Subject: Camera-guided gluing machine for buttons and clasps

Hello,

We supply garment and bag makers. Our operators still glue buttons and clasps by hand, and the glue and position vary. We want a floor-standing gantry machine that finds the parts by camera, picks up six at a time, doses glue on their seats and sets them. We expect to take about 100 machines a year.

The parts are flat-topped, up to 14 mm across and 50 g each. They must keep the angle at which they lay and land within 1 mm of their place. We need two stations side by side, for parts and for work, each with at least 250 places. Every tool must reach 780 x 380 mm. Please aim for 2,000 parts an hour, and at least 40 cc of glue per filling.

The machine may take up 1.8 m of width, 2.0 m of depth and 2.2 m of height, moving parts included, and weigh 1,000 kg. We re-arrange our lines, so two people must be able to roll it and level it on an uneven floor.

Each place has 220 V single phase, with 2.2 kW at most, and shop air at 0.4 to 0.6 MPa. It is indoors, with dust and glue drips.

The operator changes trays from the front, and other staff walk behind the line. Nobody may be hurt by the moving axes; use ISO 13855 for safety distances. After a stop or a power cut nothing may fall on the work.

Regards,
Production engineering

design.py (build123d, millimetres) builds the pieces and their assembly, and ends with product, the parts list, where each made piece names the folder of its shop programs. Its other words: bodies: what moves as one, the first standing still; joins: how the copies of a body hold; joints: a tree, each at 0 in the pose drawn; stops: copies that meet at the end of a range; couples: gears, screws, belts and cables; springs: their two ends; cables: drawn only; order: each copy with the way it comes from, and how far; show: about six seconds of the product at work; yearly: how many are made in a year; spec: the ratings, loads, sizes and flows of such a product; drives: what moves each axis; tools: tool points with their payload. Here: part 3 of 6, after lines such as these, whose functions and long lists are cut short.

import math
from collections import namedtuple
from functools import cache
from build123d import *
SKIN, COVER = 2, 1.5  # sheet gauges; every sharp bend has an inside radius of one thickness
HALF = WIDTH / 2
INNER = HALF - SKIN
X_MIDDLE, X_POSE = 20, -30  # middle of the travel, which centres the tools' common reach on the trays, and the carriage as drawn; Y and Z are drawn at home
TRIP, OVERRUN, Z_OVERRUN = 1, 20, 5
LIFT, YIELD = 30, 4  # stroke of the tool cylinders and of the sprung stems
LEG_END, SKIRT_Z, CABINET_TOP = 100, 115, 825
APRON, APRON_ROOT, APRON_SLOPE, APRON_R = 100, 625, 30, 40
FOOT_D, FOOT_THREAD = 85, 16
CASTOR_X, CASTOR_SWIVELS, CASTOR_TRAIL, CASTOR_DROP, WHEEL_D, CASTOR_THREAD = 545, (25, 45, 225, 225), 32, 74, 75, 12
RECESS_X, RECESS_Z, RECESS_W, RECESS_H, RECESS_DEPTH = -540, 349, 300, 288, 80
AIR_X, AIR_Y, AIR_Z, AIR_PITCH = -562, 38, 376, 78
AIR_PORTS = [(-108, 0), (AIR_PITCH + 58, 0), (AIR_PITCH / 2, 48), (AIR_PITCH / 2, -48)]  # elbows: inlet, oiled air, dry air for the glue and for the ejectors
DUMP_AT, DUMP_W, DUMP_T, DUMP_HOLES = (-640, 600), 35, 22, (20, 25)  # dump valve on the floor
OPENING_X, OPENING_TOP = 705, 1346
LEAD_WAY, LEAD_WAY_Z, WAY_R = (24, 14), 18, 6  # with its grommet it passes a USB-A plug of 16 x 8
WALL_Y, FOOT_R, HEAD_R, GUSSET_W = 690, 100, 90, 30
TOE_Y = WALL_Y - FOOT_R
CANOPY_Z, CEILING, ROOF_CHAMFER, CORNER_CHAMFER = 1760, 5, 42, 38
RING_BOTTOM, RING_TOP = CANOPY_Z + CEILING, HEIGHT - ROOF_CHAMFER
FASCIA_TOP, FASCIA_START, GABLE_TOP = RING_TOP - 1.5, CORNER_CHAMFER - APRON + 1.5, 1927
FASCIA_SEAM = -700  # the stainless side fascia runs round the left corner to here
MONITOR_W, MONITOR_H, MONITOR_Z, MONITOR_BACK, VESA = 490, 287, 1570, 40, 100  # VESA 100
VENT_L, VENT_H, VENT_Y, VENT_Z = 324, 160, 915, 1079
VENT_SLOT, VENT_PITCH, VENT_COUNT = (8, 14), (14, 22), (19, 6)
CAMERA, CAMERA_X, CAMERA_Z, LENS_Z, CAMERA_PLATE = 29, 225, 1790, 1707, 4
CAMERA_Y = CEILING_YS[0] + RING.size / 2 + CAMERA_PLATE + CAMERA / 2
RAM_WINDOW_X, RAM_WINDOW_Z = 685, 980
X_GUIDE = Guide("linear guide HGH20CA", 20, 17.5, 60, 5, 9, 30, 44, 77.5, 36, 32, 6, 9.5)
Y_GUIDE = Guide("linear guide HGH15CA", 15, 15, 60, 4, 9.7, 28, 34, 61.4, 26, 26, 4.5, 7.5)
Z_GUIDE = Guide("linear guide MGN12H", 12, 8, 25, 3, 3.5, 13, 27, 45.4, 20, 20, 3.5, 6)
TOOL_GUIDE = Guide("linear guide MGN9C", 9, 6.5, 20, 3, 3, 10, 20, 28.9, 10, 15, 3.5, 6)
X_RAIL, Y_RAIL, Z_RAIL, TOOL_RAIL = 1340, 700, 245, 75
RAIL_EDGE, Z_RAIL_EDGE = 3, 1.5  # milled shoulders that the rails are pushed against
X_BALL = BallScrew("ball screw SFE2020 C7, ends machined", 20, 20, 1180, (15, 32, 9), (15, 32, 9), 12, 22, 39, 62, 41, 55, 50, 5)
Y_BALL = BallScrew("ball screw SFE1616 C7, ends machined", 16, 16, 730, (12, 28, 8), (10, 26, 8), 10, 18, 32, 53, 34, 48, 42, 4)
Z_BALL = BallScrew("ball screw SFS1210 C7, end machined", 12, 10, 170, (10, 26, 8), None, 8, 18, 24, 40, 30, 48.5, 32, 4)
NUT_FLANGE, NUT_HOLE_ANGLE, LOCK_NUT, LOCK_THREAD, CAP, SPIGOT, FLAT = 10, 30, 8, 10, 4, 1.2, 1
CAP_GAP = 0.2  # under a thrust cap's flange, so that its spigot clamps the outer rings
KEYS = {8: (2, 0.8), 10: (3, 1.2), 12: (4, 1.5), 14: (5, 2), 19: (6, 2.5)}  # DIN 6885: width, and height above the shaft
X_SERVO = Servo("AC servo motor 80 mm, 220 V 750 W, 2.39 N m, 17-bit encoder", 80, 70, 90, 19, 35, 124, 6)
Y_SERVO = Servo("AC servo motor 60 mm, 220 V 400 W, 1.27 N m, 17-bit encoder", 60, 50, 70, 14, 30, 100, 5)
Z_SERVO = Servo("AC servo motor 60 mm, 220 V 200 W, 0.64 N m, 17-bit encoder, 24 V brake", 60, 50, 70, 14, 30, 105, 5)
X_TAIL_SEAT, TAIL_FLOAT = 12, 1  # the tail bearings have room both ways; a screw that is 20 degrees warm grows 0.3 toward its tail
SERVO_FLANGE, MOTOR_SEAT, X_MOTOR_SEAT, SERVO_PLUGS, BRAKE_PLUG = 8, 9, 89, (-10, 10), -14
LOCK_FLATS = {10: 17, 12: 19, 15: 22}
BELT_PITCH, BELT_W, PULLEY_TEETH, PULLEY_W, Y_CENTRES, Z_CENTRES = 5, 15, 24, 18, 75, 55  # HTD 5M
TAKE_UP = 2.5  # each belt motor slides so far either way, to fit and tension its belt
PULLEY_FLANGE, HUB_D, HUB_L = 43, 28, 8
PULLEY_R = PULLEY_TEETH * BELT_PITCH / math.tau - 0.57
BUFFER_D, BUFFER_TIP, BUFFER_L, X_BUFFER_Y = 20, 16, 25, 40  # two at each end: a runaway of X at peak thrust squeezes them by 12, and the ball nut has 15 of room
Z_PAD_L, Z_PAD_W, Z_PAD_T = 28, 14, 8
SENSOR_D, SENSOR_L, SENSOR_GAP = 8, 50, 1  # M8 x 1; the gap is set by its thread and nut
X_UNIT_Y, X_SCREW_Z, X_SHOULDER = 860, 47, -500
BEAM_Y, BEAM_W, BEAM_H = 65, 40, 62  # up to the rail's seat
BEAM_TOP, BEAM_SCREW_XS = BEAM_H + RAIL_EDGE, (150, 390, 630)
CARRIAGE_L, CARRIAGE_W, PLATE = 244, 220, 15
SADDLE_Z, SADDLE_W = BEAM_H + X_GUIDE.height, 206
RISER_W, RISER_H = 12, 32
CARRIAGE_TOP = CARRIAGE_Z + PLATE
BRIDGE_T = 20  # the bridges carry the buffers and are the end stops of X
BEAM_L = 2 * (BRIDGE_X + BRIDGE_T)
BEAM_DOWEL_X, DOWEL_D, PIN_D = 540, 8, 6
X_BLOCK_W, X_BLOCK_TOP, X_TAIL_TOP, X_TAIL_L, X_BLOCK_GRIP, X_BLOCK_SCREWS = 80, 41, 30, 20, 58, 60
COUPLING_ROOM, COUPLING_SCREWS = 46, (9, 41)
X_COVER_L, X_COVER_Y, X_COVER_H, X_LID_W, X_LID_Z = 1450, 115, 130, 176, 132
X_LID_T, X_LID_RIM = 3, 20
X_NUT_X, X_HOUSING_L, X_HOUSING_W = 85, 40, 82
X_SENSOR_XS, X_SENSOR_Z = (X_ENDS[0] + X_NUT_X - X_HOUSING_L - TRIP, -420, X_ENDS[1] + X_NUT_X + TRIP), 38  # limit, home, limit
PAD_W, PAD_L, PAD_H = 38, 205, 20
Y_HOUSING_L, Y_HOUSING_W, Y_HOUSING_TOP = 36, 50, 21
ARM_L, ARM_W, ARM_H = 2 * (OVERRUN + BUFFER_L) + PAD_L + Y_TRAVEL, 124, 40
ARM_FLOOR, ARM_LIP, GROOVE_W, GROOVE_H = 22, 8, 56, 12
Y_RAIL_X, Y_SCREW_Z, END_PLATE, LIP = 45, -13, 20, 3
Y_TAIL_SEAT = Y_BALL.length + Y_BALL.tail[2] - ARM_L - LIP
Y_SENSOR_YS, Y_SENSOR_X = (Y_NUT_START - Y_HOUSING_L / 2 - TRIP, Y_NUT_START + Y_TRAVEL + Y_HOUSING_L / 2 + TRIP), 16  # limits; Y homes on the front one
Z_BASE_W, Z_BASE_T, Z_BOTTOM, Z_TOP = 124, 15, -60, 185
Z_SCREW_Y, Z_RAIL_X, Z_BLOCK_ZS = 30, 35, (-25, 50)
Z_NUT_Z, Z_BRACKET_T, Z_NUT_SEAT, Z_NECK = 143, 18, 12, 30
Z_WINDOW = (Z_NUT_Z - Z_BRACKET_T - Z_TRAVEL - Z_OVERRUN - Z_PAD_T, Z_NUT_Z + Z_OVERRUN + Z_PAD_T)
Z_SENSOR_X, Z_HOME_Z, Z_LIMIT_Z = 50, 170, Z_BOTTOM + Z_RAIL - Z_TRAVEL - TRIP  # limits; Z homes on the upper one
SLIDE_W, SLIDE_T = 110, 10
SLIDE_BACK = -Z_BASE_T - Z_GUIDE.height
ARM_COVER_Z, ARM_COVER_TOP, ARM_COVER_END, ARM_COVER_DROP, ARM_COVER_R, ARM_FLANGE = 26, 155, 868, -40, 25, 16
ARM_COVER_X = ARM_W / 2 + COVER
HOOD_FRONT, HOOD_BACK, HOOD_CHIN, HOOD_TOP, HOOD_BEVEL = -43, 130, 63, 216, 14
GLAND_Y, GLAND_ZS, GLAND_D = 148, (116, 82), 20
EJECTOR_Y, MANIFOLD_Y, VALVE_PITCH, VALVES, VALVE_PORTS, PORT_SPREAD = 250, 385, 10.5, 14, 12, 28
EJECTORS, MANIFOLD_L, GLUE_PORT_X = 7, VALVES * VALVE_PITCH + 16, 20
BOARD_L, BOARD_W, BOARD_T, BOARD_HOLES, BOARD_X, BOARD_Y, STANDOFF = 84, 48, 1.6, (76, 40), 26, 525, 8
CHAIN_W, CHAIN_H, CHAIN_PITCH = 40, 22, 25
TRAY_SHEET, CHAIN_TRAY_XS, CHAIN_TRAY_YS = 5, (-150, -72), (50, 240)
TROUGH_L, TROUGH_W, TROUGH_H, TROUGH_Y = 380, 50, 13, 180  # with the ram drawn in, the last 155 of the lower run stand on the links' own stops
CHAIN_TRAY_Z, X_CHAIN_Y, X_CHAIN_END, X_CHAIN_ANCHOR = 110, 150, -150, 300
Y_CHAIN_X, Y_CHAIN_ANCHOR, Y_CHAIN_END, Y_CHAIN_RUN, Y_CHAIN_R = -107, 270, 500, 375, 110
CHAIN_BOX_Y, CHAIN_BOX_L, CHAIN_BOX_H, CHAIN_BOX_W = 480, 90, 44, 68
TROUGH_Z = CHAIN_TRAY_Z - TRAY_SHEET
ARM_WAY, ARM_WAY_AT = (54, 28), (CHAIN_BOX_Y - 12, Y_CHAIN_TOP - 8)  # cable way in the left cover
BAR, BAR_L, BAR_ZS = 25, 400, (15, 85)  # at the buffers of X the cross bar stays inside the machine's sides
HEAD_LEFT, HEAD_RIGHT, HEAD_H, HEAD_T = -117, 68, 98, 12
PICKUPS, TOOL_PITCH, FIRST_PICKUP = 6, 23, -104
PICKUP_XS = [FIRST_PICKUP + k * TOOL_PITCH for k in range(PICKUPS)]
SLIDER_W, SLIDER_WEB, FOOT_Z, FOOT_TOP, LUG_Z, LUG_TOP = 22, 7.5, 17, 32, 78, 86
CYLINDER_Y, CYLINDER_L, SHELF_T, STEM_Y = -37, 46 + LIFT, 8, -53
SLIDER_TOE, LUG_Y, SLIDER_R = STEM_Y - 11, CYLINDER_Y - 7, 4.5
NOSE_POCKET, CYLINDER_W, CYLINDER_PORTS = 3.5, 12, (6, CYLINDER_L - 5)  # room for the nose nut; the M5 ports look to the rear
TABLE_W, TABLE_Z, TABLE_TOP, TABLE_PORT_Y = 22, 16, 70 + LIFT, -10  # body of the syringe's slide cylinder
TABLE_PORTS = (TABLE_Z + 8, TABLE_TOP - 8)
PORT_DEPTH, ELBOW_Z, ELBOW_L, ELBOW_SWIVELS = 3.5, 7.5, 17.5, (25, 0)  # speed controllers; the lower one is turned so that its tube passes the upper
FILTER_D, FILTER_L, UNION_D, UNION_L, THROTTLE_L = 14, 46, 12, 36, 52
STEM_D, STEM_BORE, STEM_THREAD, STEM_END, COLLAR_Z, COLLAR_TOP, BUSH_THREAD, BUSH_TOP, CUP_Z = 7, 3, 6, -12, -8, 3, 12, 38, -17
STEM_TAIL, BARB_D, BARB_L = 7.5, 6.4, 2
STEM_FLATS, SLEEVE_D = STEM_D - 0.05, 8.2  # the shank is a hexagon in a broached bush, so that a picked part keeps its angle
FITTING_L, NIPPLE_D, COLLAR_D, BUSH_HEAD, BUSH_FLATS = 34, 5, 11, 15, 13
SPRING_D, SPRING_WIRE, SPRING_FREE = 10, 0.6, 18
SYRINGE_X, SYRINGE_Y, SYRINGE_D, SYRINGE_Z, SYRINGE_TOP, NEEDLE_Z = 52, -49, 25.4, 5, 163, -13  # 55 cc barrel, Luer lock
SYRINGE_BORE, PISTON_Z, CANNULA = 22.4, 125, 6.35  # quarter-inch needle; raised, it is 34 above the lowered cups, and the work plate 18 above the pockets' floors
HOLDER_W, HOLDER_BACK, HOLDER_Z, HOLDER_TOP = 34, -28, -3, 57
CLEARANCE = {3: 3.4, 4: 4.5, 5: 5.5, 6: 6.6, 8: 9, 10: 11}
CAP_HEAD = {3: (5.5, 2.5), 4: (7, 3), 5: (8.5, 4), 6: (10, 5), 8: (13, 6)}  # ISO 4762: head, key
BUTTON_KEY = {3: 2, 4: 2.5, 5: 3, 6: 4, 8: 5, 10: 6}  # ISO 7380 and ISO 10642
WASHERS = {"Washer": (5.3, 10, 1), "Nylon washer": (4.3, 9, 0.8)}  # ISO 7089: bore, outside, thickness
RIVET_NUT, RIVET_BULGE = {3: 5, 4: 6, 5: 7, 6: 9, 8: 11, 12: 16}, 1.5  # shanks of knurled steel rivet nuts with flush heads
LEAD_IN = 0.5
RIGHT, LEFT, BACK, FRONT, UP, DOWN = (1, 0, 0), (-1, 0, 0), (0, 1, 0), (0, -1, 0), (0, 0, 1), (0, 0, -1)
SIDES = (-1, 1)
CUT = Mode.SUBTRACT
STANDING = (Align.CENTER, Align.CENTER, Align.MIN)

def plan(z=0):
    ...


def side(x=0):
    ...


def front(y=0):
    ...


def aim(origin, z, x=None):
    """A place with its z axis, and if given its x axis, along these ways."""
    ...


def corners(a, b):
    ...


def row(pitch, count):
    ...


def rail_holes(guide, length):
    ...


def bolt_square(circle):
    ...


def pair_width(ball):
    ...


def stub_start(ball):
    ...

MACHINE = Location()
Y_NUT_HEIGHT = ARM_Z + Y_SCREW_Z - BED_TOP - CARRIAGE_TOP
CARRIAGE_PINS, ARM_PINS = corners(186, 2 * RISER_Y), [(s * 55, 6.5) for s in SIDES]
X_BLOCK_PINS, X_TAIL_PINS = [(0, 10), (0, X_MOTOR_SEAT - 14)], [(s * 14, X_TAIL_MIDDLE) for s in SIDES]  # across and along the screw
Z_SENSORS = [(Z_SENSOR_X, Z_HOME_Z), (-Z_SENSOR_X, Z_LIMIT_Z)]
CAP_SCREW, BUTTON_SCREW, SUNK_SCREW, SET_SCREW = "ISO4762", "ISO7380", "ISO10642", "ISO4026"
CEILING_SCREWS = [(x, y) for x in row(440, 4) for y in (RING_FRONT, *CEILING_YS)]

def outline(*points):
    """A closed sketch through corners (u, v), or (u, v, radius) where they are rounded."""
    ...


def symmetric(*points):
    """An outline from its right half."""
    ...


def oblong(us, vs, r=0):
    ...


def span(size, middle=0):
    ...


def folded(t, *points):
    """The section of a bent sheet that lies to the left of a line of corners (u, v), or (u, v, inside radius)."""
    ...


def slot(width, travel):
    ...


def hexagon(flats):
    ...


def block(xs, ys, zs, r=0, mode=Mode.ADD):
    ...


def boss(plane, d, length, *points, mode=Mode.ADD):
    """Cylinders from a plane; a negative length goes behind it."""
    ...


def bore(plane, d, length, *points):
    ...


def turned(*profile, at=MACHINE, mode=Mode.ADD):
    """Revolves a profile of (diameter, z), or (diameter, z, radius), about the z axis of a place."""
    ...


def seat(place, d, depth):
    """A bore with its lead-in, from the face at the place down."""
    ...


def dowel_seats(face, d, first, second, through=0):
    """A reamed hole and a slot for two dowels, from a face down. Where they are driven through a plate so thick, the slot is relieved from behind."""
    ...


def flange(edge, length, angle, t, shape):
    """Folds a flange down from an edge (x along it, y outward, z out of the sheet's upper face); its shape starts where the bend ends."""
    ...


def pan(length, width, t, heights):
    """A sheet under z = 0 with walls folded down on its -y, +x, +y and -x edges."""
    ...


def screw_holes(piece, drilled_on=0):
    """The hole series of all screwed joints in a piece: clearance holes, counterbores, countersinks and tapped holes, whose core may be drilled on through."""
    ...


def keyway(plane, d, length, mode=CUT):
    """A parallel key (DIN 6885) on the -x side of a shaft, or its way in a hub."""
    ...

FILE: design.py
def fascia_corner(s, *points):
    """A fascia that is folded along these corners, with the gable over the left (-1) or right (1) chamfer of the canopy."""
    height, half = FASCIA_TOP - CANOPY_Z, CORNER_CHAMFER / math.sqrt(2) - 2 * SKIN * math.tan(math.pi / 8)
    chamfered = aim((s * (HALF - CORNER_CHAMFER / 2), CORNER_CHAMFER / 2 - APRON, height), (s, -1, 0), (1, s, 0))
    extrude(folded(SKIN, *points), height, UP)
    extrude(chamfered * outline((-half, 0), (half, 0), (0, GABLE_TOP - FASCIA_TOP)), -SKIN)


def make_front_fascia():
    with BuildPart() as part:
        fascia_corner(1, (FASCIA_SEAM + 0.5, -APRON), (HALF - CORNER_CHAMFER, -APRON), (HALF, CORNER_CHAMFER - APRON))
    return part.part


def make_side_fascia():
    with BuildPart() as part:
        fascia_corner(-1, (-HALF, WALL_Y - 0.5), (-HALF, CORNER_CHAMFER - APRON), (CORNER_CHAMFER - HALF, -APRON), (FASCIA_SEAM, -APRON))
        block((-HALF, -INNER), (TOE_Y - 0.5, WALL_Y), (0, CEILING - 0.5), mode=CUT)
        screw_holes("Side fascia")
    return part.part


def make_ceiling():
    edge, start, gusset = INNER - 1, -APRON + SKIN + 1, HALF - GUSSET_W - 1
    with BuildPart() as part:
        extrude(symmetric((edge - CORNER_CHAMFER, start), (edge, start + CORNER_CHAMFER), (edge, TOE_Y - 1), (gusset, TOE_Y - 1), (gusset, WALL_Y - 1)), CEILING)
        bore(plan(), 44, CEILING, (CAMERA_X, CAMERA_Y))
        bore(plan(), 6, CEILING, *CEILING_SCREWS)  # room for the acrylic to grow when warm
    return part.part


def make_rear_cover():
    with BuildPart() as part:
        extrude(front() * oblong(span(2 * INNER - 2), (CABINET_TOP + 1, RING_BOTTOM - 1), 2), COVER)
        extrude(front() * oblong(span(2 * RAM_WINDOW_X), (RAM_WINDOW_Z, OPENING_TOP + 20), 10), COVER, mode=CUT)
        screw_holes("Rear cover")
    return part.part


def make_vent_cover():
    with BuildPart() as part:
        block(span(VENT_L), span(VENT_H), (0, COVER), 3)
        screw_holes("Vent cover")
        with GridLocations(*VENT_PITCH, *VENT_COUNT):
            Box(*VENT_SLOT, COVER, align=STANDING, mode=CUT)
    return part.part


def make_monitor_bracket():
    knee, end = MONITOR_H / 2 + 5, MONITOR_H / 2 + 35
    with BuildPart() as part:
        extrude(side() * folded(SKIN, (SKIN, end), (SKIN, knee), (MONITOR_BACK, knee), (MONITOR_BACK, -knee), (SKIN, -knee), (SKIN, -end)), 70, both=True)
        screw_holes("Monitor bracket")
    return part.part


def make_camera_plate():
    with BuildPart() as part:
        extrude(front() * oblong(span(50), (0, 64), 3), CAMERA_PLATE)
        screw_holes("Camera plate")
    return part.part


# ---------------------------------------------------------------- X axis


def make_x_beam():
    foot = -BEAM_TOP / 2
    sensors = [(x - X_MIDDLE, foot + X_SENSOR_Z) for x in X_SENSOR_XS]
    with BuildPart() as part:
        Box(BEAM_L, BEAM_W, BEAM_TOP)
        block(span(BEAM_L), (-X_GUIDE.w / 2, X_GUIDE.w / 2 + 0.5), (foot + BEAM_H, foot + BEAM_TOP), mode=CUT)  # the rail lies against the front wall
        bore(front(BEAM_W / 2), SENSOR_D, BEAM_W, *sensors)
        bore(front(BEAM_W / 2), CLEARANCE[SENSOR_D], 24, *sensors)
        dowel_seats(Plane(aim((0, 0, foot), DOWN)), DOWEL_D, (-BEAM_DOWEL_X, 0), (BEAM_DOWEL_X, 0))
        screw_holes("X beam")
    return part.part


def make_x_bridge():
    height, edge = X_LID_Z - X_LID_T - BEAM_TOP, X_LID_W / 2 - X_LID_T - 1
    with BuildPart() as part:
        extrude(symmetric((BEAM_Y - BEAM_W / 2, 24, 7), (BEAM_Y - BEAM_W / 2, 0), (edge, 0), (edge, height, 3)), BRIDGE_T)
        bore(plan(), 6, BRIDGE_T, *[(s * X_BUFFER_Y, SADDLE_Z + PLATE / 2 - BEAM_TOP) for s in SIDES])
        screw_holes("X bridge")
    return part.part


def pair_seat(ball, place=MACHINE):
    """The seat of a screw's two thrust bearings, with the lip that their outer rings stand on."""
    top, outside = pair_width(ball) + SPIGOT - CAP_GAP, ball.bearing[1]
    seat(place * Pos(0, 0, top), outside, top)
    bore(Plane(place), outside - 4, -LIP)

def make_x_bearing_block():
    """Thrust bearings and motor pilot in one block, on one axis; it also shuts the coupling in."""
    pair = pair_width(X_BALL)
    with BuildPart() as part:
        block(span(X_BLOCK_W), (-X_SCREW_Z, X_BLOCK_TOP), (CAP_GAP - SPIGOT, X_MOTOR_SEAT))
        pair_seat(X_BALL, aim((0, 0, pair), DOWN))
        bore(plan(pair + LIP), COUPLING_ROOM, X_MOTOR_SEAT)
        seat(Pos(0, 0, X_MOTOR_SEAT), X_SERVO.pilot, 4)
        bore(front(X_BLOCK_TOP), 7, X_BLOCK_TOP, *[(0, stub_start(X_BALL) + z) for z in COUPLING_SCREWS])  # ways for the key
        dowel_seats(front(-X_SCREW_Z), DOWEL_D, *X_BLOCK_PINS)
        screw_holes("X bearing block")
    return part.part


def make_x_tail_block():
    with BuildPart() as part:
        extrude(plan(X_TAIL_SEAT - X_TAIL_L) * symmetric((X_BLOCK_W / 2, -X_SCREW_Z), (X_BLOCK_W / 2, X_TAIL_TOP, 3)), X_TAIL_L)
        seat(Pos(0, 0, X_TAIL_SEAT), X_BALL.tail[1], X_TAIL_SEAT + TAIL_FLOAT)
        bore(plan(X_TAIL_SEAT), X_BALL.tail[1] - 4, -X_TAIL_L)
        dowel_seats(front(-X_SCREW_Z), DOWEL_D, *X_TAIL_PINS)
        screw_holes("X tail block")
    return part.part


def bearing_cap(piece, ball):
    outside = ball.bearing[1]
    with BuildPart() as part:
        turned((outside - 4, 0), (outside - 0.2, 0), (outside - 0.2, SPIGOT), (outside + 20, SPIGOT), (outside + 20, SPIGOT + CAP), (outside - 4, SPIGOT + CAP))
        screw_holes(piece)
    return part.part


def make_x_bearing_cap():
    return bearing_cap("X bearing cap", X_BALL)


def make_x_nut_housing():
    with BuildPart() as part:
        extrude(symmetric((X_HOUSING_W / 2, -27, 4), (X_HOUSING_W / 2, SADDLE_Z - X_SCREW_Z)), -X_HOUSING_L)
        seat(Location(), X_BALL.nut, X_HOUSING_L)
        screw_holes("X nut housing")
    return part.part


def make_x_side_cover():
    with BuildPart() as part:
        extrude(side() * folded(COVER, (10, X_COVER_H), (0, X_COVER_H), (0, 0), (28, 0)), X_COVER_L / 2, both=True)
        screw_holes("X side cover")
    return part.part


def make_x_top_cover():
    with BuildPart() as part:
        extrude(side() * folded(X_LID_T, (X_LID_W / 2, -X_LID_RIM), (X_LID_W / 2, 0), (-X_LID_W / 2, 0), (-X_LID_W / 2, -X_LID_RIM)), X_COVER_L / 2, both=True)
        screw_holes("X top cover")
    return part.part


def make_saddle():
    with BuildPart() as part:
        block(span(CARRIAGE_L), span(SADDLE_W), (0, PLATE), 3)
        bore(plan(PLATE), PIN_D, -12, *CARRIAGE_PINS)
        screw_holes("Saddle")
    return part.part


def make_riser():
    with BuildPart() as part:
        block(span(CARRIAGE_L), span(RISER_W), (0, RISER_H), 3)
        bore(plan(), PIN_D, RISER_H, *[(x, 0) for x, _ in CARRIAGE_PINS[::2]])
        screw_holes("Riser")
    return part.part


def make_carriage_plate():
    with BuildPart() as part:
        block(span(CARRIAGE_L), span(CARRIAGE_W), (0, PLATE), 3)
        bore(plan(), PIN_D, PLATE, *CARRIAGE_PINS)
        screw_holes("Carriage plate", PLATE)
    return part.part


def make_block_pad():
    with BuildPart() as part:
        block(span(PAD_W), span(PAD_L), (0, PAD_H), 2)
        for s in SIDES:
            bore(front(s * PAD_L / 2), 6, s * 12, (0, PAD_H / 2))
            bore(front(s * PAD_L / 2), 5, s * 15, (0, PAD_H / 2))
        screw_holes("Block pad")
    return part.part


def make_chain_tray():
    (left, right), (start, end), drop = CHAIN_TRAY_XS, CHAIN_TRAY_YS, X_COVER_Y + 3
    root, ear, tongue = drop + 2 * TRAY_SHEET + 1, X_CHAIN_Y + CHAIN_W / 2 + 3, span(CHAIN_W, Y_CHAIN_X)
    with BuildPart() as part:
        extrude(side(left) * folded(TRAY_SHEET, (start, CARRIAGE_TOP), (drop, CARRIAGE_TOP), (drop, TROUGH_Z), (root, TROUGH_Z)), right - left)
        extrude(plan(TROUGH_Z) * outline((right, root), (right, ear, 5), (tongue[1], ear, 5), (tongue[1], end, 5), (tongue[0], end, 5), (tongue[0], ear, 5),
                                         (X_CHAIN_END - 30, ear, 5), (X_CHAIN_END - 30, root, 5)), TRAY_SHEET)
        screw_holes("Chain tray")
    return part.part


def make_chain_trough():
    inner, rim = TROUGH_W / 2 - SKIN, TROUGH_H - SKIN
    with BuildPart() as part:
        extrude(front(TROUGH_L) * folded(SKIN, (inner, rim), (inner, 0), (-inner, 0), (-inner, rim)), TROUGH_L)
        screw_holes("Chain trough")
    return part.part


# ---------------------------------------------------------------- Y axis


def make_y_nut_housing():
    with BuildPart() as part:
        extrude(symmetric((Y_HOUSING_W / 2, -Y_NUT_HEIGHT), (Y_HOUSING_W / 2, Y_HOUSING_TOP, 2)), -Y_HOUSING_L)
        seat(Location(), Y_BALL.nut, Y_HOUSING_L)
        screw_holes("Y nut housing")
    return part.part


def make_arm_beam():
    standoffs = [(s * BOARD_X + x, BOARD_Y + y) for s in SIDES for y, x in corners(*BOARD_HOLES)]
    shoulder = Y_RAIL_X - Y_GUIDE.w / 2
    with BuildPart() as part:
        extrude(front(ARM_L) * symmetric((GROOVE_W / 2, GROOVE_H), (GROOVE_W / 2, -RAIL_EDGE), (shoulder, -RAIL_EDGE), (shoulder, 0), (ARM_W / 2, 0), (ARM_W / 2, ARM_H),
                                         (ARM_W / 2 - ARM_LIP, ARM_H), (ARM_W / 2 - ARM_LIP, ARM_FLOOR)), ARM_L)
        bore(plan(), Z_BALL.nut + 6, ARM_H, (0, Z_SCREW_Y))
        bore(plan(), SENSOR_D, ARM_H, *[(Y_SENSOR_X, y) for y in Y_SENSOR_YS])
        bore(plan(ARM_FLOOR), 3, -7, *standoffs)
        bore(plan(ARM_FLOOR), 2.5, GROOVE_H - ARM_FLOOR, *standoffs)
        bore(front(), PIN_D, -12, *ARM_PINS)
        bore(front(ARM_L), PIN_D, 12, *ARM_PINS)
        screw_holes("Arm beam")
    return part.part


def drive_plate(ball, servo, centres, shape, step):
    """The plate that carries a screw's bearings and, on a thinner step, the motor that drives it by a belt."""
    extrude(plan(-LIP) * shape, END_PLATE)
    block(span(ARM_W), (-centres - servo.size, -step), (-LIP, MOTOR_SEAT), mode=CUT)
    pair_seat(ball)
    for (x, y), w in [((0, 0), servo.pilot + 0.2), *[(hole, CLEARANCE[servo.screw]) for hole in bolt_square(servo.circle)]]:
        extrude(Pos(x, y - centres, MOTOR_SEAT) * slot(w, 2 * TAKE_UP), END_PLATE, mode=CUT)


def make_arm_end_plate():
    shoulder, top = Y_SCREW_Z - ARM_H, -Y_CENTRES - 36
    with BuildPart() as part:
        drive_plate(Y_BALL, Y_SERVO, Y_CENTRES, symmetric((ARM_W / 2, 32, 3), (ARM_W / 2, shoulder), (36, top, 5)), 42)
        dowel_seats(Plane(aim((0, 0, -LIP), DOWN)), PIN_D, *[(x, z - Y_SCREW_Z) for x, z in ARM_PINS], END_PLATE)
        screw_holes("Arm end plate")
    return part.part


def make_y_bearing_cap():
    return bearing_cap("Y bearing cap", Y_BALL)


def arm_cover():
    """The right cover without its holes; its outer face is x = 0."""
    root, tail = ARM_COVER_TOP - 2 * COVER, ARM_L + END_PLATE + 1
    start, end = HOOD_BACK + 2, ARM_COVER_END - ARM_COVER_R - 5
    with BuildPart() as part:
        extrude(side(-COVER) * outline((2, ARM_COVER_Z), (tail, ARM_COVER_Z), (tail, ARM_COVER_DROP, 2), (ARM_COVER_END, ARM_COVER_DROP, 12), (ARM_COVER_END, ARM_COVER_TOP, ARM_COVER_R),
                                       (end + 2, ARM_COVER_TOP), (end + 2, root - 2), (end, root - 2), (end, root), (start, root), (start, root - 2), (2, root - 2)), COVER)
        flange(aim((0, (start + end) / 2, root), RIGHT, BACK), end - start, 90, COVER, oblong(span(end - start), (0, ARM_FLANGE - 2 * COVER)))
    return part.part


def make_right_arm_cover():
    with BuildPart() as part:
        add(arm_cover())
        bore(side(), GLAND_D + 0.5, -COVER, *[(GLAND_Y, z) for z in GLAND_ZS])
        screw_holes("Right arm cover")
    return part.part


def make_left_arm_cover():
    with BuildPart() as part:
        mirror(arm_cover(), Plane.YZ)
        bore(side(), GLAND_D + 0.5, COVER, (GLAND_Y, GLAND_ZS[0]))
        extrude(side() * oblong(*map(span, ARM_WAY, ARM_WAY_AT), WAY_R), COVER, mode=CUT)
        screw_holes("Left arm cover")
    return part.part


def make_arm_lid():
    guard = [(ARM_COVER_END, ARM_COVER_DROP, 12), (ARM_L + END_PLATE + 1, ARM_COVER_DROP)]  # runs on under the belt
    with BuildPart() as part:
        extrude(side() * folded(COVER, (HOOD_BACK + 0.5, ARM_COVER_TOP), (ARM_COVER_END, ARM_COVER_TOP, ARM_COVER_R), *guard), ARM_COVER_X, both=True)
        screw_holes("Arm lid")
    return part.part


def make_chain_box():
    with BuildPart() as part:
        pan(CHAIN_BOX_L, CHAIN_BOX_H, COVER, (0, CHAIN_BOX_W, CHAIN_BOX_W, 0))
        screw_holes("Chain box")
    return part.part


# ---------------------------------------------------------------- Z axis


def make_z_base():
    with BuildPart() as part:
        extrude(front() * oblong(span(Z_BASE_W), (Z_BOTTOM, Z_TOP), 3), Z_BASE_T)
        extrude(front() * oblong(span(Z_NECK + 9), Z_WINDOW, 4.5), Z_BASE_T, mode=CUT)  # its ends carry the buffers
        seat(aim((0, 0, Y_SCREW_Z), BACK), Y_BALL.tail[1], Y_TAIL_SEAT + TAIL_FLOAT)
        bore(front(), Y_BALL.tail[1] - 4, Z_BASE_T, (0, Y_SCREW_Z))
        bore(front(), SENSOR_D, Z_BASE_T, *Z_SENSORS)
        dowel_seats(Plane(aim((0, 0, 0), BACK, LEFT)), PIN_D, *ARM_PINS, Z_BASE_T)
        screw_holes("Z base")
    return part.part


def make_z_top_plate():
    with BuildPart() as part:
        drive_plate(Z_BALL, Z_SERVO, Z_CENTRES, symmetric((36, Z_SCREW_Y), (36, -Z_CENTRES - 36, 5)), 22)
        screw_holes("Z top plate")
    return part.part


def make_z_bearing_cap():
    return bearing_cap("Z bearing cap", Z_BALL)


def make_z_nut_bracket():
    with BuildPart() as part:
        extrude(symmetric((Z_NECK / 2, SLIDE_BACK + Z_RAIL_EDGE - Z_SCREW_Y), (Z_NECK / 2, -24, 8), (21, -18, 3), (21, 18, 5)), -Z_BRACKET_T)
        block(span(ARM_W), span(2 * Z_SCREW_Y + 2), (-Z_BRACKET_T, -Z_NUT_SEAT), mode=CUT)  # clears the arm's floor
        seat(Location(), Z_BALL.nut, Z_BRACKET_T)
        screw_holes("Z nut bracket")
    return part.part


def make_z_slide():
    half, shoulder = SLIDE_W / 2, Z_HOME_Z - TRIP - Z_BOTTOM  # the upper limit sees the shoulder come, the lower one the top edge go
    with BuildPart() as part:
        extrude(front() * outline((-half, 0, 3), (half, 0, 3), (half, shoulder, 2), (Z_RAIL_X + 8, shoulder, 7), (Z_RAIL_X + 8, Z_RAIL, 2), (-half, Z_RAIL, 2)), SLIDE_T)
        block(span(2 * Z_RAIL_X - Z_GUIDE.w), (0, Z_RAIL_EDGE), (0, Z_RAIL))
        screw_holes("Z slide")
    return part.part


HOOD_LINE = [(HOOD_BACK, HOOD_TOP), (HOOD_FRONT + HOOD_BEVEL, HOOD_TOP), (HOOD_FRONT, HOOD_TOP - HOOD_BEVEL)]


def make_z_hood():
    with BuildPart() as part:
        extrude(side() * folded(COVER, (HOOD_BACK, ARM_COVER_TOP), *HOOD_LINE, (HOOD_FRONT, HOOD_CHIN)), ARM_COVER_X, both=True)
    return part.part


def make_z_hood_cheek():
    with BuildPart() as part:
        extrude(side() * outline((HOOD_BACK, ARM_COVER_Z), *[(y, z, 2 * COVER) for y, z in HOOD_LINE], (HOOD_FRONT, HOOD_CHIN), (40, ARM_COVER_Z)), COVER)
        screw_holes("Z hood cheek")
    return part.part


# ---------------------------------------------------------------- head


def make_cross_bar():
    with BuildPart() as part:
        Box(BAR_L, BAR, BAR)
        screw_holes("Cross bar")
    return part.part


def make_head_spacer():
    with BuildPart() as part:
        Box(SLIDE_W, BAR, BAR)
        screw_holes("Head spacer")
    return part.part


def make_head_plate():
    with BuildPart() as part:
        extrude(front(HEAD_T) * oblong((HEAD_LEFT, HEAD_RIGHT), (0, HEAD_H), 2), HEAD_T)
        screw_holes("Head plate")
    return part.part


def make_cylinder_shelf():
    with BuildPart() as part:
        block((HEAD_LEFT, PICKUP_XS[-1] + FIRST_PICKUP - HEAD_LEFT), (CYLINDER_Y - 12, HEAD_T), (0, SHELF_T), 2)
        with Locations(*[aim((x, CYLINDER_Y, 0), DOWN) for x in PICKUP_XS]):  # the M8 x 1 noses have play, to line up with their guides
            CounterBoreHole(4.25, 8.5, NOSE_POCKET, SHELF_T)
        screw_holes("Cylinder shelf")
    return part.part


def make_pickup_slider():
    back = -TOOL_GUIDE.height
    web = back - SLIDER_WEB
    with BuildPart() as part:
        extrude(side() * outline((back, FOOT_Z), (back, LUG_TOP), (LUG_Y, LUG_TOP, 1), (LUG_Y, LUG_Z, 1), (web, LUG_Z, SLIDER_R), (web, FOOT_TOP, SLIDER_R),
                                 (SLIDER_TOE, FOOT_TOP, 1), (SLIDER_TOE, FOOT_Z, 1)), SLIDER_W / 2, both=True)
        bore(plan(FOOT_Z), BUSH_THREAD, FOOT_TOP - FOOT_Z, (0, STEM_Y))  # M12 x 1
        bore(plan(LUG_Z), 4, LUG_TOP - LUG_Z, (0, CYLINDER_Y))
        screw_holes("Pickup slider")
    return part.part


def make_stem_bush():
    neck, top = FOOT_TOP - FOOT_Z, BUSH_TOP - FOOT_Z
    with BuildPart() as part:
        turned((0, 0), (BUSH_THREAD - 1.2, 0), (BUSH_THREAD, 0.6), (BUSH_THREAD, neck - 2), (BUSH_THREAD - 1.5, neck - 2), (BUSH_THREAD - 1.5, neck),
               (BUSH_HEAD, neck), (BUSH_HEAD, top), (0, top))
        extrude(hexagon(STEM_D), top, mode=CUT)
        for s in SIDES:
            block(span(4, s * (BUSH_FLATS / 2 + 2)), span(BUSH_HEAD), (neck, top), mode=CUT)
    return part.part


def make_suction_stem():
    stop, top = FOOT_Z - YIELD, BUSH_TOP + STEM_TAIL
    with BuildPart() as part:
        turned((STEM_BORE, STEM_END), (BARB_D - 1, STEM_END), (BARB_D, STEM_END + LEAD_IN), (BARB_D, STEM_END + BARB_L), (NIPPLE_D, STEM_END + BARB_L),
               (NIPPLE_D, COLLAR_Z), (COLLAR_D, COLLAR_Z), (COLLAR_D, COLLAR_TOP), (SLEEVE_D, COLLAR_TOP), (SLEEVE_D, BUSH_TOP),
               (STEM_THREAD - 1, BUSH_TOP), (STEM_THREAD - 1, BUSH_TOP + 1.5), (STEM_THREAD, BUSH_TOP + 1.5), (STEM_THREAD, top - 0.5), (STEM_THREAD - 1, top), (STEM_BORE, top))
        with BuildSketch(plan(stop)):
            Circle(COLLAR_D / 2)
            add(hexagon(STEM_FLATS), mode=CUT)
        extrude(amount=BUSH_TOP - stop, mode=CUT)
    return part.part


def make_stem_spring():
    with BuildPart() as part:
        boss(plan(), SPRING_D, FOOT_Z - COLLAR_TOP)
        bore(plan(), SPRING_D - 2 * SPRING_WIRE, FOOT_Z - COLLAR_TOP)
    return part.part


def make_syringe_holder():
    with BuildPart() as part:
        block(span(HOLDER_W), (-HOLDER_W / 2, HOLDER_BACK - SYRINGE_Y), (HOLDER_Z, HOLDER_TOP), 3)
        seat(Pos(0, 0, HOLDER_TOP), SYRINGE_D + 0.1, HOLDER_TOP - SYRINGE_Z)
        bore(plan(HOLDER_Z), 12, SYRINGE_Z - HOLDER_Z)
        screw_holes("Syringe holder")
    return part.part


def make_valve_board():
    with BuildPart() as part:
        block(span(BOARD_L), span(BOARD_W), (0, BOARD_T))
        bore(plan(), 3.2, BOARD_T, *corners(*BOARD_HOLES))
    return part.part


# ---------------------------------------------------------------- bought: fasteners and drive parts


@cache
def make_screw(kind, d, length):
    tip = [(d, 0.5 - length), (d - 1, -length), (0, -length)]
    with BuildPart() as part:
        if kind == CAP_SCREW:
            (head, key), top = CAP_HEAD[d], d
            turned((0, top), (head - 0.2 * d, top), (head, 0.9 * top), (head, 0), (d, 0), *tip)
        elif kind == BUTTON_SCREW:
            key, top = BUTTON_KEY[d], 0.55 * d
            turned((0, top), (1.25 * d, top, 0.5 * d), (1.9 * d, 0.15 * top), (1.9 * d, 0), (d, 0), *tip)
        elif kind == SUNK_SCREW:
            key, top = BUTTON_KEY[d], 0
            turned((0, 0), (2.24 * d, 0), (d, -0.62 * d), *tip)
        else:
            key, top = d / 2, 0
            turned((0, 0), (d, 0), *tip)
        extrude(plan(top) * hexagon(key), -0.4 * d, mode=CUT)
    return part.part


def make_nut(d, flats, height):
    with BuildPart() as part:
        extrude(hexagon(flats), height)
        bore(plan(), d, height)
    return part.part


def rivet_thread(d, wall):
    return -wall - RIVET_BULGE, -wall - RIVET_BULGE - math.ceil(1.2 * d)


def make_rivet_nut(d, wall):
    shank, (start, end) = RIVET_NUT[d], rivet_thread(d, wall)
    with BuildPart() as part:
        turned((d + 0.4, 0), (shank + 2 * LEAD_IN, 0), (shank, -LEAD_IN), (shank, -wall), (shank + 2.5, -wall), (shank + 2.5, start), (shank, start), (shank, end),
               (d, end), (d, start), (d + 0.4, start))
    return part.part


def make_washer(piece):
    hole, outside, t = WASHERS[piece]
    with BuildPart() as part:
        boss(plan(), outside, t)
        bore(plan(), hole, t)
    return part.part


def make_dowel(d, length):
    with BuildPart() as part:
        boss(plan(), d, length)
        chamfer(part.edges().filter_by(GeomType.CIRCLE), LEAD_IN)
    return part.part


def rail_section(guide, play=0):
    half, top, waist, notch = guide.w / 2 + play, guide.h + play, 0.6 * guide.h, 0.1 * guide.w
    return side() * symmetric((half, 0), (half, waist - 1.5 * notch), (half - notch, waist - notch / 2), (half - notch, waist + notch / 2), (half, waist + 1.5 * notch), (half, top))


def make_rail(guide, length):
    holes = [(x, 0) for x in rail_holes(guide, length)]
    with BuildPart() as part:
        extrude(rail_section(guide), length / 2, both=True)
        bore(plan(), guide.hole, guide.h, *holes)
        bore(plan(guide.seat), guide.counterbore, guide.h, *holes)
    return part.part


def make_block(piece, guide):
    low = 0.16 * guide.height
    with BuildPart() as part:
        block(span(0.66 * guide.length), span(guide.width), (low, guide.height))
        block(span(guide.length), span(guide.width - 1), (low, guide.height - 0.6), 1)  # ball returns and wipers
        extrude(rail_section(guide, 0.04), guide.length, both=True, mode=CUT)
        screw_holes(piece)
    return part.part


def make_key(ball):
    w, out = KEYS[ball.journal]
    with BuildPart() as part:
        with BuildSketch(side(-ball.journal / 2 - out)):
            with Locations((0, stub_start(ball) + ball.stub / 2)):
                SlotOverall(ball.stub - 4, w, rotation=90)
        extrude(amount=w)
    return part.part


def make_ball_screw(ball):
    seat_d, start, key = ball.bearing[0], stub_start(ball), make_key(ball)
    tail = [(0, -ball.length)]
    if ball.tail:
        d, end = ball.tail[0], -ball.length - ball.tail[2] - 1
        tail = [(0, end), (d - 1, end), (d, end + LEAD_IN), (d, -ball.length)]
    with BuildPart() as part:
        turned(*tail, (ball.d, -ball.length), (ball.d, 0), (seat_d, 0), (seat_d, start - LEAD_IN), (seat_d - 1, start), (ball.journal, start),
               (ball.journal, start + ball.stub - LEAD_IN), (ball.journal - 1, start + ball.stub), (0, start + ball.stub))
        block(span(ball.journal), (ball.journal / 2 - FLAT, ball.journal), (start + 2, start + ball.stub), mode=CUT)
        add(key, mode=CUT)
    return part.part


def make_ball_nut(piece, ball):
    with BuildPart() as part:
        with BuildSketch():
            Circle(ball.flange / 2)
            Rectangle(ball.flange, ball.flats, mode=Mode.INTERSECT)
        extrude(amount=NUT_FLANGE)
        boss(plan(), ball.nut - 0.04, NUT_FLANGE - ball.nut_length)
        bore(plan(NUT_FLANGE), ball.d + 0.1, -ball.nut_length)
        screw_holes(piece)
    return part.part


def make_ring(bearing, outer):
    d, outside, width = bearing
    race = round(d + 0.32 * (outside - d), 1)
    with BuildPart() as part:
        boss(plan(), outside if outer else race, width)
        bore(plan(), race + 0.6 if outer else d, width)
    return part.part


def make_lock_nut(ball):
    d = ball.bearing[0]
    with BuildPart() as part:
        boss(plan(), d + 4, 1)
        extrude(plan(1) * hexagon(LOCK_FLATS[d]), LOCK_NUT - 1)
        bore(plan(), d, LOCK_NUT)
    return part.part


def make_motor(piece, servo):
    half, notch = servo.size / 2, servo.circle / 2 / math.sqrt(2) - 6
    with BuildPart() as part:
        block(span(servo.size), span(servo.size), (-SERVO_FLANGE, 0), 4)
        boss(plan(), servo.pilot - 0.04, 3)
        extrude(plan(-SERVO_FLANGE) * symmetric((notch, -half), (notch, -notch, 5), (half, -notch), (half, notch), (notch, notch, 5), (notch, half)), SERVO_FLANGE + 24 - servo.length)
        boss(plan(24 - servo.length), 2 * notch + 12, -20)  # encoder
        for x in SERVO_PLUGS:
            block(span(14, x), span(14), (-servo.length, 4 - servo.length), 2)
        if servo == Z_SERVO:
            block(span(10), span(8, BRAKE_PLUG), (-servo.length, 4 - servo.length), 2)
        bore(plan(3), servo.shaft + 0.1, 12 - servo.length)
        bore(plan(-13), servo.size / 2 + 1, 42 - servo.length)
        screw_holes(piece)
    return part.part


def make_rotor(servo):
    with BuildPart() as part:
        turned((0, 16 - servo.length), (servo.shaft, 16 - servo.length), (servo.shaft, servo.stub - LEAD_IN), (servo.shaft - 1, servo.stub), (0, servo.stub))
        boss(plan(-14), servo.size / 2, 44 - servo.length)  # magnets
        keyway(plan(8), servo.shaft, servo.stub - 10, Mode.ADD)
    return part.part


def make_coupling():
    with BuildPart() as part:
        turned((X_BALL.journal, 0), (40, 0), (40, 19), (36, 19), (36, 31), (40, 31), (40, 50), (X_SERVO.shaft, 50), (X_SERVO.shaft, 24), (X_BALL.journal, 24))
        keyway(Plane(aim((0, 0, 50), DOWN, LEFT)), X_SERVO.shaft, 26)
        keyway(plan(), X_BALL.journal, 24)
        screw_holes("Coupling")
    return part.part


def make_pulley(piece, d, hub=False):
    """Each pulley has one flange, the screw's on the near side and the motor's on the far side, so that belt and pulleys go on along their shafts."""
    with BuildPart() as part:
        with BuildSketch():
            Circle(PULLEY_R)
            with PolarLocations(PULLEY_R - 0.6, PULLEY_TEETH):
                Circle(1.6, mode=CUT)
        extrude(amount=PULLEY_W)
        boss(plan(PULLEY_W - 1 if hub else 0), PULLEY_FLANGE, 1)
        if hub:
            boss(plan(), HUB_D, -HUB_L)
        bore(plan(-HUB_L), d, HUB_L + PULLEY_W)
        keyway(plan(-HUB_L), d, HUB_L + PULLEY_W)
        screw_holes(piece)
    return part.part


def make_belt(centres):
    with BuildPart() as part:
        with BuildSketch(plan((PULLEY_W - BELT_W) / 2)):
            with Locations((0, -centres / 2)):
                SlotCenterToCenter(centres, 2 * PULLEY_R + 3.4, rotation=90)
                SlotCenterToCenter(centres, 2 * PULLEY_R, rotation=90, mode=CUT)
                with GridLocations(2 * PULLEY_R - 1.2, BELT_PITCH, 2, centres // BELT_PITCH - 3):  # teeth on the free spans only
                    Circle(1.5)
        extrude(amount=BELT_W)
    return part.part


def make_buffer():
    with BuildPart() as part:
        turned((0, -10), (6, -10), (6, 0), (BUFFER_D, 0), (BUFFER_TIP, BUFFER_L, 2), (0, BUFFER_L))
    return part.part


def make_z_buffer():
    with BuildPart() as part:
        block(span(Z_PAD_L), span(Z_PAD_W), (0, Z_PAD_T), 2)
    return part.part


def make_sensor():
    with BuildPart() as part:
        turned((0, 0), (SENSOR_D, 0), (SENSOR_D, SENSOR_L - 2), (5, SENSOR_L), (0, SENSOR_L))
    return part.part


def make_chain(piece, straight, r=0):
    """A drag chain's links along x; with a radius they roll down toward the fixed run."""
    count = round(straight / CHAIN_PITCH)
    run = [Pos(x + straight / 2, 0, 0) for x in row(straight / count, count)]
    links = [(run[:-4], straight / count, True), (run[-4:], straight / count, False)]
    if r:
        sweep = 90 + math.degrees(math.asin((r - CHAIN_H / 2 - 1.5) / (r + CHAIN_H / 2)))
        turns = math.ceil(math.radians(sweep) * r / CHAIN_PITCH)
        bend = [Pos(straight, 0, -r) * Rot(0, sweep * (k + 0.5) / turns, 0) * Pos(0, 0, r) for k in range(turns)]
        links = [(run, straight / count, True), (bend, math.radians(sweep) * r / turns, True)]
    with BuildPart() as part:
        for places, pitch, closed in links:
            link = chain_link(round(pitch, 1), closed)
            with Locations(*places):
                add(link)
        screw_holes(piece)
    return part.part


@cache
def chain_link(pitch, closed):
    with BuildPart() as part:
        extrude(front() * symmetric((pitch / 2 - 3, -CHAIN_H / 2), (pitch / 2 + 1, -3), (pitch / 2 + 1, 3), (pitch / 2 - 3, CHAIN_H / 2)), CHAIN_W / 2, both=True)
        block(span(2 * pitch), span(CHAIN_W - 12), (2 - CHAIN_H / 2, CHAIN_H / 2 - 2 * closed), mode=CUT)
    return part.part


# ---------------------------------------------------------------- bought: air and glue


def make_pen_cylinder():
    with BuildPart() as part:
        turned((4.06, -SHELF_T), (8, -SHELF_T), (8, 0), (11, 0), (11, CYLINDER_L), (0, CYLINDER_L), (0, 20 + LIFT), (10, 20 + LIFT), (10, 14), (4.06, 14))
        for zs in ((0, 12), (CYLINDER_L - 10, CYLINDER_L)):
            block(span(CYLINDER_W), span(CYLINDER_W), zs, 2)
        bore(plan(), 4.06, 14)
        bore(front(CYLINDER_W / 2), 5, PORT_DEPTH, *[(0, z) for z in CYLINDER_PORTS])
    return part.part


def make_speed_controller():
    with BuildPart() as part:
        turned((0, 0.5 - PORT_DEPTH), (5, 0.5 - PORT_DEPTH), (5, 0), (8, 0), (8, 2), (9.5, 2), (9.5, 13), (3, 13), (3, 21), (5.5, 21), (5.5, 25), (0, 25))
        extrude(plan(13) * hexagon(8), 3)
        extrude(plan(16) * hexagon(6), 2)  # lock nut of the needle
        boss(side(), 8, ELBOW_L, (0, ELBOW_Z))
    return part.part


def make_tube_piece(d, length):
    """A filter or a union, with a push-in collet at each end."""
    with BuildPart() as part:
        Cylinder(4.5, length)
        with Locations(*[(0, 0, s * (length / 2 - 6)) for s in SIDES]):
            Cylinder(d / 2, 8)
        Cylinder(d / 2 - 0.8, length - 4)
    return part.part


def make_pen_cylinder_rod():
    end = LUG_Z - HEAD_H - SHELF_T
    with BuildPart() as part:
        turned((0, end), (4, end), (4, 14 + LIFT), (9.9, 14 + LIFT), (9.9, 20 + LIFT), (0, 20 + LIFT))
    return part.part


def make_stem_fitting():
    with BuildPart() as part:
        extrude(hexagon(11), 8)
        turned((0, 8), (9, 8), (9, 12), (12, 12), (12, 16), (9, 16), (9, 19), (11, 19), (11, FITTING_L - 3), (8, FITTING_L - 2), (8, FITTING_L), (0, FITTING_L))
        bore(plan(), STEM_THREAD, STEM_TAIL + 1)
        bore(plan(), STEM_BORE, FITTING_L)
    return part.part


def make_suction_cup():
    top, floor, neck = COLLAR_Z - CUP_Z, STEM_END - CUP_Z, NIPPLE_D - 0.5  # the neck is stretched over the stem
    with BuildPart() as part:
        turned((11, 0), (12, 0), (8, 3.5), (9, 4.5), (9, top), (neck, top), (neck, floor + BARB_L), (BARB_D, floor + BARB_L), (BARB_D, floor), (2.5, floor), (2.5, 2.5))
    return part.part


def make_syringe_cylinder():
    with BuildPart() as part:
        block(span(TABLE_W), (-20, 0), (TABLE_Z, TABLE_TOP), 1)
        extrude(plan(TABLE_Z) * symmetric((3, -20), (4.5, -21.5)), TABLE_TOP - TABLE_Z)  # guide rail
        turned((4.06, TABLE_Z), (4.06, 62), (10, 62), (10, 68 + LIFT), (0, 68 + LIFT), (0, TABLE_Z), at=Pos(0, -13, 0), mode=CUT)
        bore(side(TABLE_W / 2), 5, -PORT_DEPTH, *[(TABLE_PORT_Y, z) for z in TABLE_PORTS])
        screw_holes("Syringe cylinder")
    return part.part


def make_syringe_table():
    with BuildPart() as part:
        extrude(side() * outline((HOLDER_BACK, 8), (-4, 8), (-4, 15), (-20.05, 15), (-20.05, 78), (HOLDER_BACK, 78)), TABLE_W / 2, both=True)
        extrude(plan(15) * symmetric((3.05, -20), (4.6, -21.55)), 63, mode=CUT)
        turned((0, 15), (4, 15), (4, 62 + LIFT), (9.9, 62 + LIFT), (9.9, 68 + LIFT), (0, 68 + LIFT), at=Pos(0, -13, 0))
        screw_holes("Syringe table")
    return part.part

def make_syringe():
    with BuildPart() as part:
        with BuildSketch(plan(SYRINGE_TOP)):
            SlotOverall(42, SYRINGE_D + 1.6)
        extrude(amount=-3)
        turned((0, SYRINGE_TOP), (SYRINGE_D, SYRINGE_TOP), (SYRINGE_D, SYRINGE_Z, 2), (4, SYRINGE_Z), (4, NEEDLE_Z + CANNULA + 3), (0, NEEDLE_Z + CANNULA + 3))
        turned((0, SYRINGE_TOP), (SYRINGE_BORE, SYRINGE_TOP), (SYRINGE_BORE, SYRINGE_Z + 6), (2, SYRINGE_Z + 2), (2, NEEDLE_Z), (0, NEEDLE_Z), mode=CUT)
    return part.part


def make_syringe_piston():
    with BuildPart() as part:
        turned((0, 0), (SYRINGE_BORE, 4), (SYRINGE_BORE, 18), (SYRINGE_BORE - 2, 18), (SYRINGE_BORE - 2, 5), (0, 1.5))
    return part.part


def make_syringe_adapter():
    with BuildPart() as part:
        with BuildSketch():
            SlotOverall(48, 30)
        extrude(amount=7)
        fillet(part.edges().group_by(Axis.Z)[-1], 2)
        hook = outline((21.2, 1), (21.2, -3), (16.5, -3), (16.5, -6), (24, -6), (24, 1))
        for angle in (-22, 158):  # bayonet hooks under the barrel's ears
            revolve(Rot(0, 0, angle) * (Plane.XZ * hook), Axis.Z, 44)
        turned((0, -12), (SYRINGE_BORE, -12), (SYRINGE_BORE, 0), (20, 0), (20, 11), (8, 13), (8, 20), (0, 20))
        bore(plan(20), 2.5, -32)
    return part.part


def make_needle():
    with BuildPart() as part:
        turned((0.5, -CANNULA), (0.8, -CANNULA), (0.8, 0), (4, 0), (7, 5), (7, 10), (4, 10), (4, 3), (0.5, 1.5), at=Pos(0, 0, CANNULA))
    return part.part


def make_throttle():
    with BuildPart() as part:
        block((0, 20), span(22), span(34), 4)
        boss(plan(-THROTTLE_L / 2), 12, THROTTLE_L, (10, 0))
        boss(front(), 10, 20, (10, 4))
        boss(front(-20), 13, 8, (10, 4))
        screw_holes("Throttle")
    return part.part


def make_ejector_bank():
    with BuildPart() as part:
        block(span(82), span(EJECTORS * VALVE_PITCH + 4), (0, 5), 2)
        with Locations(plan(5)), GridLocations(0, VALVE_PITCH, 1, EJECTORS):
            Box(56, 10, 29, align=STANDING)
        boss(plan(34), 8, 6, *[(x, y) for x in row(PORT_SPREAD, 2) for y in row(VALVE_PITCH, EJECTORS)])
        boss(plan(34), 6, 12, (0, row(VALVE_PITCH, EJECTORS)[-1]))  # sets the suck-back
        screw_holes("Ejector bank")
    return part.part


def make_valve_manifold():
    """From the front: six normally open 3/2 valves for the ejectors, seven 5/2 valves for the cylinders, and a 3/2 valve for the glue with a supply and an exhaust of its own."""
    ys = row(VALVE_PITCH, VALVES)
    with BuildPart() as part:
        block(span(82), span(MANIFOLD_L), (0, 5), 2)
        block(span(50), span(MANIFOLD_L), (5, 20))
        with Locations(plan(20)), GridLocations(0, VALVE_PITCH, 1, VALVES):
            Box(60, 10, 14, align=STANDING)
        boss(plan(20), 8, 20, *[(VALVE_PORTS / 2, y) for y in ys], *[(-VALVE_PORTS / 2, y) for y in ys[PICKUPS:-1]], *[(s * GLUE_PORT_X, ys[-1]) for s in SIDES])
        boss(plan(20), 7, 20, (PORT_SPREAD / 2, 4 - MANIFOLD_L / 2))  # dry air for the suck-back
        screw_holes("Valve manifold")
    return part.part


def make_air_set():
    """Filter regulator and lubricator with their bracket, gauge case and elbows; the ports are G1/4."""
    with BuildPart() as part:
        for x in (0, AIR_PITCH):
            block(span(60, x), span(56), (-22, 24), 12)
            boss(plan(-22), 58, -12, (x, 0))
        block(span(22, AIR_PITCH / 2), (-16, RECESS_DEPTH - AIR_Y), span(52))
        turned((0, 24), (46, 24), (40, 36), (34, 36), (33, 66, 4), (0, 66))
        turned((0, 24), (26, 24), (24, 36), (14, 36), (12, 50, 4), (0, 50), at=Pos(AIR_PITCH, 0, 0))
        turned((0, 28), (16, 28), (16, 40), (52, 40, 3), (52, 65), (46, 65), (46, 62), (0, 62), at=aim((0, 0, 0), FRONT))
        boss(side(AIR_PITCH), 15, AIR_PORTS[1][0] - AIR_PITCH)
        for x, z in AIR_PORTS[2:]:
            boss(plan(), 13, z, (x, 12))
        for port in AIR_PORTS[1:]:
            boss(front(24), 17, 34, port)
        screw_holes("Air set")
    return part.part


def make_air_bowl():
    with BuildPart() as part:
        turned((0, -34), (52, -34), (50, -132, 12), (14, -132), (14, -144), (0, -144))
        with BuildSketch(front(-22)):
            with Locations((0, -60), (0, -96)):
                SlotOverall(28, 8, rotation=90)
        extrude(amount=6, mode=CUT)
    return part.part


def make_air_gauge_dial():
    with BuildPart() as part:
        boss(plan(), 46, 1.5)
        with BuildSketch(plan(1.5)):
            with PolarLocations(18, 11, -45, 297):
                Rectangle(5, 0.8)
        extrude(amount=-0.3, mode=CUT)
        extrude(plan(1.5) * outline((2, -4), (4, -2), (-12, 12)), 0.6)
    return part.part


def make_air_slide_valve():
    with BuildPart() as part:
        extrude(hexagon(21), 12)
        turned((0, 12), (27, 12, 2), (27, 48, 2), (15, 48), (15, -AIR_PORTS[0][0] - 30), (0, -AIR_PORTS[0][0] - 30))
        boss(side(-10), 17, 34, (0, -AIR_PORTS[0][0] - 30))
    return part.part


def make_dump_valve():
    with BuildPart() as part:
        block((-25, 42), span(DUMP_W), (0, DUMP_T), 2)
        block((42, 85), span(29), (0, DUMP_T), 3)  # pilot and coil
        boss(front(DUMP_W), 15, 2 * DUMP_W, (0, DUMP_T / 2))  # push-in fittings
        boss(front(), 13, -DUMP_W, (22, DUMP_T / 2))  # silencer
        screw_holes("Dump valve")
    return part.part


def make_glue_regulator():
    with BuildPart() as part:
        block(span(36), span(36), (-52, -SKIN), 4)
        turned((0, -SKIN), (28, -SKIN), (28, 6), (24, 6), (23, 24, 3), (0, 24))
    return part.part


def make_pressure_switch():
    with BuildPart() as part:
        block(span(30), span(30), (-28, 0))
        block(span(38), span(38), (0, 9), 2)
        block(span(24), (-6, 13), (8, 9), mode=CUT)
        boss(plan(9), 5, 1, *[(x, -12) for x in row(9, 3)])
        for s in SIDES:  # spring clips
            block(span(1.5, s * 13.2), span(30), (-20, 0), mode=CUT)
            extrude(front() * outline((s * 15, -SKIN), (s * 15.8, -SKIN), (s * 15, -8)), 5, both=True)
    return part.part


# ---------------------------------------------------------------- bought: electrics and fittings


def make_levelling_foot():
    with BuildPart() as part:
        turned((0, 6), (FOOT_D, 6), (FOOT_D, 18, 3), (30, 30), (FOOT_THREAD, 30), (FOOT_THREAD, 150), (0, 150))
        extrude(plan(30) * hexagon(22), 10)
    return part.part


def make_foot_pad():
    with BuildPart() as part:
        turned((0, 0), (FOOT_D - 3, 0, 2), (FOOT_D - 3, 6), (0, 6))
    return part.part


def make_castor_fork():
    with BuildPart() as part:
        turned((0, 25), (CASTOR_THREAD, 25), (CASTOR_THREAD, 0), (58, 0, 3), (58, -10), (52, -12), (62, -14), (62, -22), (0, -22))
        extrude(front() * outline((-24, -22), (24, -22), (CASTOR_TRAIL + 18, -CASTOR_DROP - 12, 12), (-12, -CASTOR_DROP - 8, 30)), 19, both=True)
        block((-14, 60), span(31), (-100, -24), mode=CUT)
        boss(front(19), 10, 38, (CASTOR_TRAIL, -CASTOR_DROP))
        for y in (25, -19):
            extrude(front(y) * (Pos(CASTOR_TRAIL, -CASTOR_DROP) * hexagon(14)), 6)
    return part.part


def make_castor_wheel():
    with BuildPart() as part:
        turned((10.1, -15), (24, -15), (28, -11), (52, -11), (56, -14), (WHEEL_D, -14, 7), (WHEEL_D, 14, 7), (56, 14), (52, 11), (28, 11), (24, 15), (10.1, 15))
    return part.part


DOOR_WINDOW = [(-118, 42), (12, 42), (12, -38), (-68, -38)]
